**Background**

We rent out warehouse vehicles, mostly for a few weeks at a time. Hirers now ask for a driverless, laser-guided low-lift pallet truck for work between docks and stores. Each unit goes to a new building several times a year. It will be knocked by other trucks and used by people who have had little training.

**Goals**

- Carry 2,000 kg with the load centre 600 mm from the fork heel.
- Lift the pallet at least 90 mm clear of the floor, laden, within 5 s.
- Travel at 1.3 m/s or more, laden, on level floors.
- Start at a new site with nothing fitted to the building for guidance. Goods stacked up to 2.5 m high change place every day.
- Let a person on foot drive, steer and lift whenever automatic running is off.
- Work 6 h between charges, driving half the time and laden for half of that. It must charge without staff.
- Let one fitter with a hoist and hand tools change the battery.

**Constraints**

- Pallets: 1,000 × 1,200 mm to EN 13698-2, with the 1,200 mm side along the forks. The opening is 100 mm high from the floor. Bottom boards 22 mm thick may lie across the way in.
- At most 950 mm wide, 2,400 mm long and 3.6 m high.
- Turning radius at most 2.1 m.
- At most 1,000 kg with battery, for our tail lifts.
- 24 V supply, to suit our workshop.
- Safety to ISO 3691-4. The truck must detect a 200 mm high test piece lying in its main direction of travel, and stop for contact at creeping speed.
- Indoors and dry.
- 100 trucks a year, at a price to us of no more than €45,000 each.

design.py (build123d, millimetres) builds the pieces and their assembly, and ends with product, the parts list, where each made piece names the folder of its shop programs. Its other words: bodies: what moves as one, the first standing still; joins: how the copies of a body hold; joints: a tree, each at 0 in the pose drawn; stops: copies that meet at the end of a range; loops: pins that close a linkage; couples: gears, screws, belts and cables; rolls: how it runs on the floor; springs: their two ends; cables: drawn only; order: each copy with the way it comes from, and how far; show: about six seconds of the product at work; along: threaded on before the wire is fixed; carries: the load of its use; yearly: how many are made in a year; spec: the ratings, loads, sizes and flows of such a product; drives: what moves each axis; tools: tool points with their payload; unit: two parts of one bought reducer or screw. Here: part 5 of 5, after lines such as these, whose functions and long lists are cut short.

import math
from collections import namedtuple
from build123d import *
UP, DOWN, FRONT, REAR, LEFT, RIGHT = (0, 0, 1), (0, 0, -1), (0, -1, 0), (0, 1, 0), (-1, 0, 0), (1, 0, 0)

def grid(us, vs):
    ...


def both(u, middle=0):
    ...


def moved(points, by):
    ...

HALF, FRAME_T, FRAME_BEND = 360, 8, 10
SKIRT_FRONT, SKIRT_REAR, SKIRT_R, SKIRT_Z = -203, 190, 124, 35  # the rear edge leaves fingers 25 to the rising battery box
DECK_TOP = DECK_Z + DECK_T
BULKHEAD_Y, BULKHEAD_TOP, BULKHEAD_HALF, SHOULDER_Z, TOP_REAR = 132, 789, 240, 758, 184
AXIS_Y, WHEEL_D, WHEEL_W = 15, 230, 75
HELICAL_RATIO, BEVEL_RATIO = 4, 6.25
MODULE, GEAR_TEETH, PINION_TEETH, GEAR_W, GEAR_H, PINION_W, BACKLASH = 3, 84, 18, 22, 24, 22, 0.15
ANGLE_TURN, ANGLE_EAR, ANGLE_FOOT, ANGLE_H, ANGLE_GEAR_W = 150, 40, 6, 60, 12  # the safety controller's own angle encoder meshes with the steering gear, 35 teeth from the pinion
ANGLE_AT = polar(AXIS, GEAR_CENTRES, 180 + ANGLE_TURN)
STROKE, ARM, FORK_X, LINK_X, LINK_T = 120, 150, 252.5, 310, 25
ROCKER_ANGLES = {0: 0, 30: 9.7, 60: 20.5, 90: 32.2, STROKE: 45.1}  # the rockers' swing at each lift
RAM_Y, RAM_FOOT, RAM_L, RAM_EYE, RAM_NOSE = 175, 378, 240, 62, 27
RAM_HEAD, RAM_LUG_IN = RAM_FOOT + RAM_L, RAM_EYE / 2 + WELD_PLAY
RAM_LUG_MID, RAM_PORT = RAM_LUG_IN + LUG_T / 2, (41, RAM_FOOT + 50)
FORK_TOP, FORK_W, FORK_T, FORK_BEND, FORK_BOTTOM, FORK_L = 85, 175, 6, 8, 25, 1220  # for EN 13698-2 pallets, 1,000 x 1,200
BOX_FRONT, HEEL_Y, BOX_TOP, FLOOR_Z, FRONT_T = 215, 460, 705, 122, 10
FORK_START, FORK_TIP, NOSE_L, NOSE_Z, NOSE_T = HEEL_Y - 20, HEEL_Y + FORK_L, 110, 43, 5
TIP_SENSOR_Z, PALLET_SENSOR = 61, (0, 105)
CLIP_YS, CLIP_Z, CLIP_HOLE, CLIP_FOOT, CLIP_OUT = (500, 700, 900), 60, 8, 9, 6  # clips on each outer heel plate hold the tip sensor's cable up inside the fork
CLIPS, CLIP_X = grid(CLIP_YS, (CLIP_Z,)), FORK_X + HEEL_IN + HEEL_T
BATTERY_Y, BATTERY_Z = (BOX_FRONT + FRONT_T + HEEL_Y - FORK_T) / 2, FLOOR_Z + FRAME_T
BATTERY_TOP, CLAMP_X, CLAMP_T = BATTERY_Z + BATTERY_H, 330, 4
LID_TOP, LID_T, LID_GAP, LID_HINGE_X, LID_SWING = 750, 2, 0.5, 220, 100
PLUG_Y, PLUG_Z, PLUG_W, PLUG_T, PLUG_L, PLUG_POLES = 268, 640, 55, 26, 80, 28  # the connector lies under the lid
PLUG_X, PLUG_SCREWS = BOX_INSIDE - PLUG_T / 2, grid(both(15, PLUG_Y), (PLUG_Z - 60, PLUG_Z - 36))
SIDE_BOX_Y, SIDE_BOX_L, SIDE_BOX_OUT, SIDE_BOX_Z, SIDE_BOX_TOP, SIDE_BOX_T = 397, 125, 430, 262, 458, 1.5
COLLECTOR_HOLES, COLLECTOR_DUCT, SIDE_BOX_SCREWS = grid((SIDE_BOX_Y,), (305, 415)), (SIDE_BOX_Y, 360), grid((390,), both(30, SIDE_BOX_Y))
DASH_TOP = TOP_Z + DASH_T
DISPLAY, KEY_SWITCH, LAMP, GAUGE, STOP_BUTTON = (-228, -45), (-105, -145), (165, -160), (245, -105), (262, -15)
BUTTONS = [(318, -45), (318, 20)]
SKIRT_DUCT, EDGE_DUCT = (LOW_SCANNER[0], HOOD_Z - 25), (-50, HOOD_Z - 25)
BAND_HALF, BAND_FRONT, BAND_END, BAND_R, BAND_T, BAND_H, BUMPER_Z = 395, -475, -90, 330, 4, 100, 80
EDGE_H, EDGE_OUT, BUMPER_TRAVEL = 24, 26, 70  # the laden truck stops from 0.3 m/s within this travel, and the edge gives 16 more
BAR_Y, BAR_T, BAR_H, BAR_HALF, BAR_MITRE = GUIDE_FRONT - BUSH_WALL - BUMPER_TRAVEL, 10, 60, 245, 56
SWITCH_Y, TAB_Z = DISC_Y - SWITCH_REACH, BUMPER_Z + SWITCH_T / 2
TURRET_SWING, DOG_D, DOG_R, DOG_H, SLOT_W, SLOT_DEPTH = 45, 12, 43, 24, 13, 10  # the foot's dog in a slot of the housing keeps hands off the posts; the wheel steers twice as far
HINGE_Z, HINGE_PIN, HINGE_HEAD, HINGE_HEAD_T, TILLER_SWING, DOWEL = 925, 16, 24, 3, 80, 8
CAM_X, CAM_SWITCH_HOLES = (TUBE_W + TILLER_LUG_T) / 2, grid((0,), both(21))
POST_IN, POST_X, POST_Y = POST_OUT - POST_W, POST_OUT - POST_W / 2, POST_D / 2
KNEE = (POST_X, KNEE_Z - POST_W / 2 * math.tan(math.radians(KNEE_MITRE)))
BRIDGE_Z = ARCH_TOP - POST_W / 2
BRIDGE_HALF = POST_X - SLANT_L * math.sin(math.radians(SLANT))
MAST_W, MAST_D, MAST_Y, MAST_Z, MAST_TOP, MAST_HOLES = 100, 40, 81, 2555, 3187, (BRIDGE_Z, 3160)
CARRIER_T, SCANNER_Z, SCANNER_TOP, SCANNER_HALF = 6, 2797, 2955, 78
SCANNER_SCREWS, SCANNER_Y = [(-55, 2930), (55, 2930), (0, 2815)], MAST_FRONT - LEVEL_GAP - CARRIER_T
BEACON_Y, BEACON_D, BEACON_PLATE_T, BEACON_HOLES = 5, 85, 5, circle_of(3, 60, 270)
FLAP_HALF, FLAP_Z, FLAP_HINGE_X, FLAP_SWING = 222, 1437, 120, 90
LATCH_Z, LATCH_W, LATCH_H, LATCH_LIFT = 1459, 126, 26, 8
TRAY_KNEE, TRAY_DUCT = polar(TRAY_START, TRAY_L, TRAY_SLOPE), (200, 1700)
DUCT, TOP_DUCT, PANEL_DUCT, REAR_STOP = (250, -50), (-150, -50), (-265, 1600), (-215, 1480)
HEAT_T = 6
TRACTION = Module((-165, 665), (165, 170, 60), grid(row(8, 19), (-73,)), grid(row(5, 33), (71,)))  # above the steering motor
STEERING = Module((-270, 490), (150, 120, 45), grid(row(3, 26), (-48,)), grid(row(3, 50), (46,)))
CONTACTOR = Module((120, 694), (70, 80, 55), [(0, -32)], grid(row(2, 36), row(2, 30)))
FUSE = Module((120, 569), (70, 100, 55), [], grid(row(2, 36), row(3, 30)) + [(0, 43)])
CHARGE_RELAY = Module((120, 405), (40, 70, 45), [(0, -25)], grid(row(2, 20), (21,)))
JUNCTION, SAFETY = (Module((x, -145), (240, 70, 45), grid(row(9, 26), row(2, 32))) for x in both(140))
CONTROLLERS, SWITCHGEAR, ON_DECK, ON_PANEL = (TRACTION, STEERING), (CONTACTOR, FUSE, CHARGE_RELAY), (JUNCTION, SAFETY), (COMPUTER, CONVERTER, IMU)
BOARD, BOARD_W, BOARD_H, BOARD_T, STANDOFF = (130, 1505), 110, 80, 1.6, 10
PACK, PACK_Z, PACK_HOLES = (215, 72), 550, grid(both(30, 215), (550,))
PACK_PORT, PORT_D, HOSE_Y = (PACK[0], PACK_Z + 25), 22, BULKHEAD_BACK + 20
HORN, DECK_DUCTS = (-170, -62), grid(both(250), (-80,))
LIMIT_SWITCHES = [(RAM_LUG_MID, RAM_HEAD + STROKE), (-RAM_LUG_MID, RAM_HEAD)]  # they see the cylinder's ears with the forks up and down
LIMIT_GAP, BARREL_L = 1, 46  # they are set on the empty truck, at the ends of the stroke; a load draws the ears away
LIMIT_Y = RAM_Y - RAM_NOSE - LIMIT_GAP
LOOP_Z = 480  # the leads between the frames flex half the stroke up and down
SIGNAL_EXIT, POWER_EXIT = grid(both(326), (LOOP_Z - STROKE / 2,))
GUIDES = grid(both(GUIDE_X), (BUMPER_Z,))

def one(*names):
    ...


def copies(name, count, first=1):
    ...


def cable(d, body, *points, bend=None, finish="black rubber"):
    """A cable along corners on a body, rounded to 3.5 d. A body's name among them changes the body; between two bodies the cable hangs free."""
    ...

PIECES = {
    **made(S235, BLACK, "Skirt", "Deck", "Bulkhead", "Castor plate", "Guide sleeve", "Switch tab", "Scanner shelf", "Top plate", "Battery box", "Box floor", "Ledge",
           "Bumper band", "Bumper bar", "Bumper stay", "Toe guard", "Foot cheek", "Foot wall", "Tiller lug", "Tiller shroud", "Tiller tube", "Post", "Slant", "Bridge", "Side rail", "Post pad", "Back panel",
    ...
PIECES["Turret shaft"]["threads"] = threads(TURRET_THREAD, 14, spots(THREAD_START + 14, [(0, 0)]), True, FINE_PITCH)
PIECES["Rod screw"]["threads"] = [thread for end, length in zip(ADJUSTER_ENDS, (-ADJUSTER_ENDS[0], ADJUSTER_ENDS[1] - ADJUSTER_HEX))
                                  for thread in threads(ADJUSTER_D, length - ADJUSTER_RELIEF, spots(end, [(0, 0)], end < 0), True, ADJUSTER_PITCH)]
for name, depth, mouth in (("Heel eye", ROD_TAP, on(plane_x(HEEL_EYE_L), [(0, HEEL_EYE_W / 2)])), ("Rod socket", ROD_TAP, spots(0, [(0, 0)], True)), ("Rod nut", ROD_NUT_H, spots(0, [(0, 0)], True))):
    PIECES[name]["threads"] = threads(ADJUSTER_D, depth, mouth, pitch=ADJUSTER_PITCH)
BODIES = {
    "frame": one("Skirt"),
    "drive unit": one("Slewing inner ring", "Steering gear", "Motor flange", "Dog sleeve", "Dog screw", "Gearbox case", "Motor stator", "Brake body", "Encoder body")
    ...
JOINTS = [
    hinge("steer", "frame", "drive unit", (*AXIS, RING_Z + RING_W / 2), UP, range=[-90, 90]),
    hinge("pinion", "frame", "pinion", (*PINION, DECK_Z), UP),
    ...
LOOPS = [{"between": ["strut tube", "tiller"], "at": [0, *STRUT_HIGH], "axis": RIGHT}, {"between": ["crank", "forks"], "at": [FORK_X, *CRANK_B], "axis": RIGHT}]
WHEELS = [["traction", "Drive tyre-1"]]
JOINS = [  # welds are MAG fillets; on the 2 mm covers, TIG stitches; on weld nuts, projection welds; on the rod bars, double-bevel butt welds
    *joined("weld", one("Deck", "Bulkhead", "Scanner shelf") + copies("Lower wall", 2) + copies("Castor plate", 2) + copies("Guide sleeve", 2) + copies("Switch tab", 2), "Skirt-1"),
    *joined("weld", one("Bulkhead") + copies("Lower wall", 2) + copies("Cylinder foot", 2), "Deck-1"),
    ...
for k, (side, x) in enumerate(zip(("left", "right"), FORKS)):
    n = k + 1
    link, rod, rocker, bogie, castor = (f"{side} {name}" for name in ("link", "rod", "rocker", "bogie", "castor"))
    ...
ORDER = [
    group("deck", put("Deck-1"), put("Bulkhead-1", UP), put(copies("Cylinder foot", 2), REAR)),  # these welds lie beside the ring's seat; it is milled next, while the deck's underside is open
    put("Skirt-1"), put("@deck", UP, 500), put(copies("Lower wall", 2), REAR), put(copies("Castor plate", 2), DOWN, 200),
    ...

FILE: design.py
# Rails. Neither pole is on the frame. Cables of 8 and more are single cores (11: 35 mm2, 10: 25, 9 and 8: 16); those without a colour of a pole carry both poles and their signals.
#   24 V battery, 210 Ah: 160 A terminal fuse, plug under the lid, lift loop, fuse block. From the block:
#     150 A, main contactor, and behind it all that moves: traction controller (70 A rated, 210 A for seconds), and from its stud through a 30 A fuse the steering controller;
#       and back through the block's separate 80 A way, pump contactor, pump (65 A), which runs only under 0.3 m/s;
#     80 A, charge relay, collector (60 A), whose shoes are dead until the relay closes;
#     10 A, key switch, junction box: key supply of both controllers and the safety controller, display, gauge, and up the right post the converter.
#   24 V isolated, 6 A, and 12 V, 2 A, from the converter: computer, I/O board, inertial sensor, scanner; monitor. From the computer: radio (power over Ethernet), keyboard (USB).
# Drivers and inputs
#   Safety controller, each on a socket of its own: both stop buttons, both bumper switches, 8k2 safety edge, reset button, the key's mode contacts, low scanner (two OSSD and
#     field choice), tiller switch, both fork tip sensors, encoder, angle encoder. Its outputs are the contactor's coils and the enables of both controllers; without them the brake closes.
#     A stop button, the bumper or the edge drops both contactors until the reset button is pressed; with the bumper still pushed in, a reset allows only creeping away from it.
#     The mirror contacts come back in the coils' cable: if the pump contactor stays shut the main one drops, and neither closes again until both have opened.
#     Scanner and tip sensors only take the enable for travel toward them, and give it back when the way is clear; the truck can always back away.
#     The angle encoder picks the scanner's field: straight, or wide to the side that the drive end swings to. Beyond 10 degrees speed is held to 0.3 m/s.
#       If it differs by 3 degrees from the angle that is asked for over CAN, after the steering's travel time, both contactors drop.
#     Automatic: it drives with the tiller up; forks first it is held to 0.3 m/s, and stops in 70 of the tip sensors' 300.
#       Docking: at a mapped station the computer asks to mute the tip sensors. The safety controller grants it once, at 0.1 m/s, for 350 counted by the encoder, with horn and beacon on;
#       the pallet sensor ends a pick, and the mapped position a drop. The mute ends with that distance, a stop or backing.
#     Manual: scanner and tip sensors are muted, and it drives only with the tiller in its drive zone; toward the operator it is held to 0.3 m/s, and stops within the bumper's 70.
#   Traction controller: motor phases U, V, W; brake and thermistor; lowering valve; charge relay; tiller head and its angle sensor; upper limit switch. The encoder's lines and its call for the pump run in the enable cable.
#   Steering controller: steering motor and its absolute encoder.
#   CAN, through the junction box and up the left post: computer, both controllers, safety controller, display, gauge; inertial sensor. Ethernet: scanner, radio. RS-485: I/O board.
#   I/O board: beacon; by two multicores to the junction box, horn, dash and warning lamps, and start button, pallet sensor and lower limit switch.
def terminals(unit, wall):
    """The faces of a unit's sockets, then of its studs."""
    return [(unit.at[0] + u, wall - unit.size[2], unit.at[1] + v) for u, v in [*unit.sockets, *unit.studs]]


def ahead(terminal, y):
    """From a terminal straight forward to y."""
    return terminal, (terminal[0], y, terminal[2])


def plugged(unit, column, rank, z):
    """From height z straight down into a socket of a unit on the deck; rank 0 is the front row."""
    x, y = moved(unit.sockets, unit.at)[2 * column + rank]
    return (x, y, z), (x, y, DECK_TOP + unit.size[2])


def below(control, z):
    """From a control of the dash straight down to z."""
    return (*control, DASH_TOP - 42), (*control, z)


def lift_loop(x, y, dz, entry):
    """Forward out of the battery box at x, across between the frames at y, and forward through the bulkhead at entry."""
    way, low, high = math.copysign(42, x), POWER_EXIT[1] + dz, LOOP_Z + dz
    return (x, y, low), (x - way, y, low), "frame", (entry + way, y, high), (entry, y, high)


RED, GREY, AMBER = "red rubber", "light grey rubber", "orange rubber"
PLUS, MINUS = grid((245,), both(18, BATTERY_Y))
PLUG_PLUS, PLUG_MINUS = grid((PLUG_X,), both(PLUG_POLES / 2, PLUG_Y))
POLE_Z, PLUG_TOP, SOCKET_Z, EXIT_Z = BATTERY_TOP - 3, PLUG_Z + PLUG_L - 25, PLUG_Z - PLUG_L, POWER_EXIT[1]
*DRIVE_WAYS, PHASE_U, PHASE_V, PHASE_W, DRIVE_MINUS, DRIVE_PLUS = terminals(TRACTION, BULKHEAD_Y - HEAT_T)
*STEER_WAYS, STEER_MOTOR, STEER_PLUS, STEER_MINUS = terminals(STEERING, BULKHEAD_Y - HEAT_T)

COILS, MAIN_IN, MAIN_OUT, PUMP_IN, PUMP_OUT = terminals(CONTACTOR, BULKHEAD_Y)
MINUS_STUD, CONTROL_FUSE, DRIVE_FUSE, PLUS_STUD, CHARGE_FUSE, PUMP_FUSE, PUMP_FEED = terminals(FUSE, BULKHEAD_Y)
RELAY_COIL, RELAY_IN, RELAY_OUT = terminals(CHARGE_RELAY, BULKHEAD_Y)
PORTS, FEEDS, IMU_WAYS = (terminals(unit, 0) for unit in ON_PANEL)
BOARD_SUPPLY, BOARD_BUS, BOARD_OUTPUTS, BOARD_INPUTS, BOARD_BEACON = [(x, -STANDOFF - 12, z) for x, z in moved([(36, 31), (34, -31), (-32, 31), (-17, -31), (-18, 31)], BOARD)]
CABLES = [
    # Battery, charging and power
    *[cable(11, "forks", (*pole, POLE_Z), (*pole, 735), (*contact, 735), (*contact, PLUG_TOP), finish=finish) for pole, contact, finish in ((PLUS, PLUG_PLUS, RED), (MINUS, PLUG_MINUS, "black rubber"))],
    cable(11, "forks", (*PLUG_PLUS, SOCKET_Z), (332, 262, EXIT_Z + 4), *lift_loop(332, 178, 4, 126), (126, 77, LOOP_Z + 4), PLUS_STUD, finish=RED),
    cable(11, "forks", (*PLUG_MINUS, SOCKET_Z), (320, 282, EXIT_Z + 4), *lift_loop(320, 190, 4, 114), (114, 77, LOOP_Z + 4), MINUS_STUD),
    cable(8, "forks", (HALF + 2, SIDE_BOX_Y - 5, COLLECTOR_DUCT[1]), (322, SIDE_BOX_Y - 5, COLLECTOR_DUCT[1]), (322, 330, EXIT_Z - 7), *lift_loop(322, 186, -7, 116), (116, 87, LOOP_Z - 7), RELAY_IN, finish=RED),
    cable(8, "forks", (HALF + 2, SIDE_BOX_Y + 5, COLLECTOR_DUCT[1]), (320, SIDE_BOX_Y + 5, COLLECTOR_DUCT[1]), (320, SIDE_BOX_Y + 5, 470), (PLUG_X, 292, 500), (PLUG_X, 292, SOCKET_Z)),
    cable(8, "frame", *ahead(RELAY_OUT, 45), *ahead(CHARGE_FUSE, 45)[::-1], finish=RED),
    cable(11, "frame", DRIVE_FUSE, MAIN_IN, finish=RED), cable(11, "frame", MAIN_OUT, DRIVE_PLUS, finish=RED),
    cable(9, "frame", *ahead(MAIN_OUT, 44), *ahead(PUMP_FEED, 44)[::-1], finish=RED), cable(9, "frame", PUMP_FUSE, PUMP_IN, finish=RED),
    cable(11, "frame", MINUS_STUD, (60, 84, 539), (60, 84, 690), (-132, 62, 690), DRIVE_MINUS),
    cable(9, "frame", *ahead(PUMP_OUT, 4), (195, 4, 710), finish=RED),
    cable(9, "frame", *ahead(MINUS_STUD, 38), (150, -5, 610), (235, -2, 650), (235, 4, 710)),
    cable(6, "frame", DRIVE_PLUS, (-99, 66, 770), (-270, 66, 770), (-270, 66, 600), STEER_PLUS, finish=RED),
    cable(6, "frame", DRIVE_MINUS, (-132, 66, 760), (-258, 66, 760), (-258, 66, 585), STEER_MINUS),
    cable(13, "barrel", (RAM_PORT[0], RAM_Y, RAM_PORT[1]), (RAM_PORT[0] + 45, RAM_Y, RAM_PORT[1]),
          "frame", (120, RAM_Y - 3, RAM_PORT[1]), (PACK[0], HOSE_Y, RAM_PORT[1]), (PACK[0], HOSE_Y, PACK_PORT[1] - PORT_D / 2), bend=90),  # DN6 hose EN 857 2SC, G1/4, straight for 45 at each ferrule
    # Motors; the leads of the drive unit hang free from their studs, and are long enough for either end of the steering
    *[cable(10, "frame", *ahead(stud, 30), (stud[0], -105 - u / 2, 684 + u / 3), (stud[0] + 45, -105 - u / 2, 684 + u / 3), "drive unit", (u, -65, 615), (u, -65, 562), finish=AMBER)
      for stud, u in ((PHASE_U, 24), (PHASE_V, 0), (PHASE_W, -24))],
    cable(4, "frame", *ahead(DRIVE_WAYS[2], 45), (-193, 45, 640), (-193, -30, 685), (-160, -30, 685), "drive unit", (-50, -60, 635), (-50, -60, 610), (-41, -34, 610), finish=GREY),
    cable(6, "drive unit", (0, -14, 642), (0, -42, 642), (0, -42, 670), "frame", (62, -150, 660), *plugged(SAFETY, 1, 0, 600), finish=GREY),
    cable(7, "frame", *ahead((-159, -27, 536), -55), *ahead(STEER_MOTOR, -55)[::-1], finish=AMBER),
    cable(5, "frame", *ahead((-147, -27, 520), -50), (-244, -50, 500), *ahead(STEER_WAYS[2], 20)[::-1], finish=GREY),
    cable(5, "frame", (*ANGLE_AT, DECK_TOP + ANGLE_H), (*ANGLE_AT, 440), (127, -138, 440), *plugged(SAFETY, 3, 0, 440), finish=AMBER),
    # Key supply, CAN and enables
    cable(4, "frame", *ahead(CONTROL_FUSE, 55), (122, -20, 640), (110, -150, 736), (-100, -150, 736), (-100, -148, DASH_TOP - 42), finish=RED),
    cable(4, "frame", MINUS_STUD, (88, 60, 560), (114, -20, 640), (104, -142, 730), (-104, -142, 730), (-104, -140, DASH_TOP - 42)),
    cable(6, "frame", (-110, -147, DASH_TOP - 42), *plugged(JUNCTION, 5, 0, 600), finish=GREY),
    cable(4, "frame", (-104, -152, DASH_TOP - 42), (-100, -165, 690), *plugged(SAFETY, 0, 0, 600), finish=GREY),
    cable(5, "frame", *plugged(JUNCTION, 8, 1, 440)[::-1], *plugged(SAFETY, 0, 1, 440), finish=GREY),
    cable(6, "frame", *ahead(DRIVE_WAYS[1], -100), *plugged(JUNCTION, 3, 0, 560), finish=GREY),
    cable(5, "frame", *ahead(STEER_WAYS[0], -40), *plugged(JUNCTION, 2, 1, 452), finish=GREY),
    cable(6, "frame", *ahead(DRIVE_WAYS[0], -85), (-170, -90, 512), (40, -95, 504), *plugged(SAFETY, 3, 1, 504), finish=AMBER),
    cable(4, "frame", *ahead(STEER_WAYS[1], 10), (-170, -80, 492), (30, -90, 492), *plugged(SAFETY, 2, 1, 492), finish=AMBER),
    cable(5, "frame", *ahead(COILS, 40), (148, -40, 560), *plugged(SAFETY, 5, 1, 500), finish=AMBER),
    # Traction controller's valve, relay, limit switch and tiller
    cable(4, "frame", (233, -28, PACK_Z), (233, -54, PACK_Z), (150, -20, 500), (70, 70, 500), (40, 106, 520), (-70, 106, 520), (-100, 45, 550), *ahead(DRIVE_WAYS[7], 45)[::-1], finish=GREY),
    cable(4, "frame", *ahead(RELAY_COIL, 70), (85, 70, 420), (50, 112, 505), (-75, 112, 505), (-112, 70, 550), (-118, 45, 565), *ahead(DRIVE_WAYS[6], 45)[::-1], finish=GREY),
    cable(4, "frame", (LIMIT_SWITCHES[0][0], LIMIT_Y - BARREL_L, LIMIT_SWITCHES[0][1]), (RAM_LUG_MID, 60, 738), (20, 56, 676), (-136, 45, 655), *ahead(DRIVE_WAYS[5], 45)[::-1], finish=GREY),
    cable(6, "tiller", (0, 23, 1155), (0, 23, 1066), (4, 31, 1044), (14, 30, 990), "turret", (14, 52, 925), (14, 56, 878), (-2.5, 15, 858), (-2.5, 15, 700),
          "frame", (-35, 15, 670), (-174, 36, 670), *ahead(DRIVE_WAYS[3], 36)[::-1]),
    cable(4, "frame", (-37, 15, 715), (-70, 15, 715), (-155, 45, 690), *ahead(DRIVE_WAYS[4], 45)[::-1], finish=GREY),
    cable(4, "turret", (CAM_X - 6, AXIS_Y, 856), (3, AXIS_Y, 856), (3, AXIS_Y, 700), "frame", (24, -4, 676), (88, -60, 676), *plugged(SAFETY, 2, 0, 640), finish=AMBER),
    # Dash, horn and lower limit switch
    cable(4, "frame", *below(STOP_BUTTON, 700), *plugged(SAFETY, 5, 0, 600), finish=AMBER),
    cable(4, "frame", *below(BUTTONS[1], 720), *plugged(SAFETY, 6, 0, 570), finish=AMBER),  # reset
    cable(4, "frame", *below(DISPLAY, 745), (-260, -110, 700), *plugged(JUNCTION, 1, 0, 600), finish=GREY),
    *[cable(4, "frame", *below(control, 720), (170, y, z + 30), (0, y, z), *plugged(JUNCTION, column, 0, z), finish=GREY)
      for control, column, y, z in ((BUTTONS[0], 6, -172, 520), (GAUGE, 7, -180, 510), (LAMP, 8, -188, 500))],
    cable(4, "frame", (HORN[0] - 35, HORN[1], 364), (-222, HORN[1], 364), (-222, HORN[1], 435), *plugged(JUNCTION, 1, 1, 435), finish=GREY),
    cable(4, "frame", (LIMIT_SWITCHES[1][0], LIMIT_Y - BARREL_L, RAM_HEAD), (-RAM_LUG_MID, 83, RAM_HEAD), (-66, 83, 600), (-66, 83, 540), (-108, 40, 498), (-108, -70, 498), *plugged(JUNCTION, 4, 0, 530), finish=GREY),
    # Bumper, low scanner and warning lamp, under the deck
    cable(4, "frame", (206, SWITCH_Y, BUMPER_Z), (228, SWITCH_Y, BUMPER_Z), (228, SWITCH_Y, 220), (240, -84, 300), (240, -84, 435), *plugged(SAFETY, 7, 1, 435), finish=AMBER),
    cable(4, "frame", (-206, SWITCH_Y, BUMPER_Z), (-228, SWITCH_Y, BUMPER_Z), (-228, SWITCH_Y, 270), (200, -150, 270), (250, -90, 300), (250, -90, 435), *plugged(SAFETY, 8, 1, 435), finish=AMBER),
    cable(4, "bumper", (403, BAND_END - 15, BUMPER_Z + EDGE_H / 2), (403, BAND_END - 15, 125), "frame", (378, *EDGE_DUCT), (290, *EDGE_DUCT), (260, -78, 290), (260, -78, 455), *plugged(SAFETY, 8, 0, 455)),
    cable(6, "frame", (-106, -250, SKIRT_DUCT[1]), (-106, -168, SKIRT_DUCT[1]), (190, -168, 250), (248, -72, 262), (248, -72, 460), *plugged(SAFETY, 7, 0, 460), finish=AMBER),
    cable(4, "frame", (-245, -345, 300), (-245, -250, 300), (-160, -226, 229), (-114, -226, 229), (-114, -160, 229), (-250, -85, 300), (-250, -85, 435), *plugged(JUNCTION, 0, 1, 435), finish=GREY),
    # Sensors of the fork frame
    *[cable(4, "forks", (side * FORK_X, FORK_TIP - 48, TIP_SENSOR_Z), (side * FORK_X, 1612, TIP_SENSOR_Z), (side * 326.5, 1540, 75), (side * 326.5, 1080, 75),
            *[(side * (CLIP_X + CLIP_OUT), y, CLIP_Z) for y in (CLIP_YS[-1] + 30, CLIP_YS[0] - 30)], (side * 326.5, 400, 75), (side * 330, 400, 200), (side * 330, 300, EXIT_Z + dz),
            *lift_loop(side * 330, 178, dz, entry), *rest, finish=AMBER)
      for side, dz, entry, rest in ((-1, 0, -106, [(-106, -85, LOOP_Z), (20, -85, LOOP_Z), *plugged(SAFETY, 1, 1, LOOP_Z)]), (1, -7, 125, [(125, 20, LOOP_Z - 7), *plugged(SAFETY, 4, 1, LOOP_Z - 7)]))],
    cable(4, "forks", (0, HEEL_Y - 47, 105), (0, 390, 105), (-40, 390, 105), (-100, 447, 105), (-322, 447, 105), (-322, 412, 105), (-322, 412, EXIT_Z), *lift_loop(-322, 186, 0, -99),
          (-99, -50, LOOP_Z), *plugged(JUNCTION, 6, 1, 440), finish=GREY),
    # Up the right post: the converter's supply and the rear stop button; up the left: CAN and the I/O board's multicores
    cable(6, "frame", *plugged(JUNCTION, 7, 1, 520)[::-1], (0, -108, 520), (270, -108, 520), (320, 34, 452), (397, 34, 452), (397, 34, 1383), (296, 34, 1383), (246, -46, 1383), (246, -46, 1520),
          *ahead(FEEDS[5], -70)[::-1], finish=GREY),
    cable(4, "frame", *plugged(SAFETY, 6, 1, 480)[::-1], (290, -40, 480), (328, 26, 452), (392, 26, 452), (392, 26, 1383), (304, 26, 1383), (254, -54, 1383), (254, -54, 1445), (-150, -62, 1445),
          *ahead((REAR_STOP[0], -38, REAR_STOP[1]), -62)[::-1], finish=AMBER),
    *[cable(6, "frame", *plugged(JUNCTION, 3 + k, 1, 464 + 10 * k)[::-1], (-325 + 8 * k, -50, 464 + 10 * k), (-325 + 8 * k, y, 453), (-398, y, 453), (-398, y, 1597), (-272 + 7 * k, y, 1597 - 3 * (k == 1)),
            (-272 + 7 * k, front, 1594), (-225, front, 1550 - 10 * k), *ahead(end, front)[::-1], finish=GREY)
      for k, y, front, end in ((0, POST_Y - 6, -92, PORTS[0]), (1, POST_Y, -84, BOARD_OUTPUTS), (2, POST_Y + 6, -76, BOARD_INPUTS))],
    # Mast: the scanner's Ethernet down the left post and its supply down the right; the beacon
    *[cable(7, "frame", (30 * side, SCANNER_Y - 30, SCANNER_TOP + 14), (30 * side, SCANNER_Y - 30, 3020), (4 * side, 45, 3160), (4 * side, 108, 3160), (4 * side, 108, BRIDGE_Z), (4 * side, 33, BRIDGE_Z), (side * BRIDGE_HALF, 33, BRIDGE_Z),
            (side * POST_X, 33, KNEE[1]), (side * 399, 33, 1700), (side * 399, 33, 1604), (side * 330, 33, 1604), (-265 + 4 * side, 44, 1607), (-265 + 4 * side, front, 1607), *rest, finish="white rubber")
      for side, front, rest in ((-1, -100, ahead(PORTS[1], -100)[::-1]), (1, -95, [(100, -98, 1592), *ahead(FEEDS[0], -98)[::-1]]))],
    cable(4, "frame", (0, BEACON_Y, MAST_Z - BEACON_PLATE_T), (0, BEACON_Y, 2590), (0, 26, 2635), (0, 26, 2675), (-BRIDGE_HALF, 22, 2675), (-POST_X, 22, KNEE[1]), (-392, 25, 1605), (-277, 25, 1602), (-277, -40, 1602),
          (-290, -45, 1560), (-200, -45, 1525), (60, -45, 1520), *ahead(BOARD_BEACON, -45)[::-1]),
    # Control box
    cable(6, "frame", (-20, -55.6, 1868), (-35, -38, 1830), (-154, -50, 1800), (-154, -50, 1735), (-150, -88, 1690), *ahead(PORTS[2], -88)[::-1]),
    cable(4, "frame", (-10, -55.6, 1868), (-25, -38, 1825), (-147, -46, 1790), (-147, -46, 1730), (130, -66, 1730), *ahead(FEEDS[1], -66)[::-1]),
    cable(5, "frame", (90, -55, 1772), (20, -55, 1780), (-147, -54, 1782), (-147, -54, 1738), (-110, -85, 1690), *ahead(PORTS[3], -85)[::-1]),
    cable(4, "frame", (190, -118, 1602), (196, -135, 1660), *[(TRAY_DUCT[0], y, TRAY_DUCT[1]) for y in (-135, -85)], (20, -85, 1620), *ahead(PORTS[7], -85)[::-1]),
    *[cable(4, "frame", *ahead(feed, y), *ahead(load, y)[::-1], finish=RED) for feed, load, y in ((FEEDS[2], PORTS[6], -78), (FEEDS[3], IMU_WAYS[1], -58), (FEEDS[4], BOARD_SUPPLY, -62))],
    *[cable(4, "frame", *ahead(port, -78), *ahead(end, -72)[::-1], finish=GREY) for port, end in ((PORTS[4], IMU_WAYS[0]), (PORTS[5], BOARD_BUS))],
]
LIFTING = [{"move": {"lift": lift, "left bogie": angle, "right bogie": angle}, "seconds": 0.3, "steady": True} for lift, angle in ROCKER_ANGLES.items()]  # the bogies stay flat on the floor
product = {
    "name": "Laser-guided low-lift pallet AGV, 2,000 kg",
    "yearly": 100,
    "pieces": PIECES,
    "bodies": BODIES,
    "joins": JOINS,
    "joints": JOINTS,
    "loops": LOOPS,
    "stops": [{"joint": joint, "at": at, "between": list(pair)} for joint, at, *pair in (
        ("bumper", 0, "Stop disc-1", "Guide bush-3"), ("bumper", BUMPER_TRAVEL, "Bumper bar-1", "Guide bush-1"),
        ("tiller swivel", TURRET_SWING, "Turret dog-1", "Turret housing-1"), ("tiller swivel", -TURRET_SWING, "Turret dog-1", "Turret housing-1"),
        ("tiller", 0, "Tiller lug-1", "Tiller stop pin-1"), ("tiller", TILLER_SWING, "Tiller lug-1", "Tiller stop pin-1"),
        ("lid", 0, "Lid-1", "Box front-1"), ("lid", LID_SWING, "Lid hinge leaf-1", "Lid hinge base-1"),
        ("flap", 0, "Flap-1", "Keyboard tray-1"), ("flap", FLAP_SWING, "Flap hinge leaf-1", "Flap hinge base-1"),
        ("latch", 0, "Latch bolt-1", "Latch body-1"), ("latch", LATCH_LIFT, "Latch bolt-1", "Latch body-1"))],
    "couples": [
        {"follows": "pinion", "drive": "steer", "ratio": -GEAR_TEETH / PINION_TEETH, "between": one("Pinion", "Steering gear")},
        {"follows": "measuring gear", "drive": "steer", "ratio": -GEAR_TEETH / PINION_TEETH, "between": one("Measuring gear", "Steering gear")},
        {"follows": "layshaft", "drive": "traction", "ratio": BEVEL_RATIO, "between": one("Gearbox layshaft", "Gearbox output"), "unit": True},
        {"follows": "rotor", "drive": "layshaft", "ratio": -HELICAL_RATIO, "between": one("Gearbox input", "Gearbox layshaft"), "unit": True},
    ],
    "springs": [{"copy": f"Bumper spring-{k + 1}", "from": ["bumper", [x, BAR_Y, z]], "to": ["frame", [x, SKIRT_FRONT, z]]} for k, (x, z) in enumerate(GUIDES)],
    "rolls": {"along": REAR, "wheels": WHEELS, "driven_by": "traction"},
    "drives": [
        {"joint": "traction", "by": one("Motor stator", "Motor rotor"), "rated": 105, "peak": 290, "speed": 745, "brake": True},
        {"joint": "steer", "by": one("Steering motor", "Steering motor shaft"), "rated": 220, "peak": 450, "speed": 60},
        {"joint": "lift", "by": one("Cylinder barrel", "Cylinder rod"), "rated": 26000, "peak": 28500, "speed": 30},  # 132 bar, and 145 at the relief valve
    ],
    "tools": [{"on": "Fork-2", "at": [0, HEEL_Y + 600, FORK_TOP], "payload_kg": 2000}],
    "carries": [{"on": copies("Fork", 2), "newtons": 19620}],
    "cables": CABLES,
    "order": ORDER,
    "show": [
        {"move": {"traction": -240}, "seconds": 1.6},
        *LIFTING[1:],
        {"light": True, "move": {"traction": 0}, "seconds": 1.6},
        {"move": {"steer": 60}, "seconds": 0.8},
        {"move": {"steer": 0}, "seconds": 0.6},
        *LIFTING[-2::-1],
        {"move": {"tiller": 60, "tiller swivel": 30}, "seconds": 0.8},
        {"move": {"tiller": 0, "tiller swivel": 0}, "seconds": 0.8},
    ],
    "spec": {"grams": 800000, "volts": 24, "size": [BAND_HALF + EDGE_OUT + SIDE_BOX_OUT, FORK_TIP - BAND_FRONT + EDGE_OUT, MAST_TOP + 3]},
}
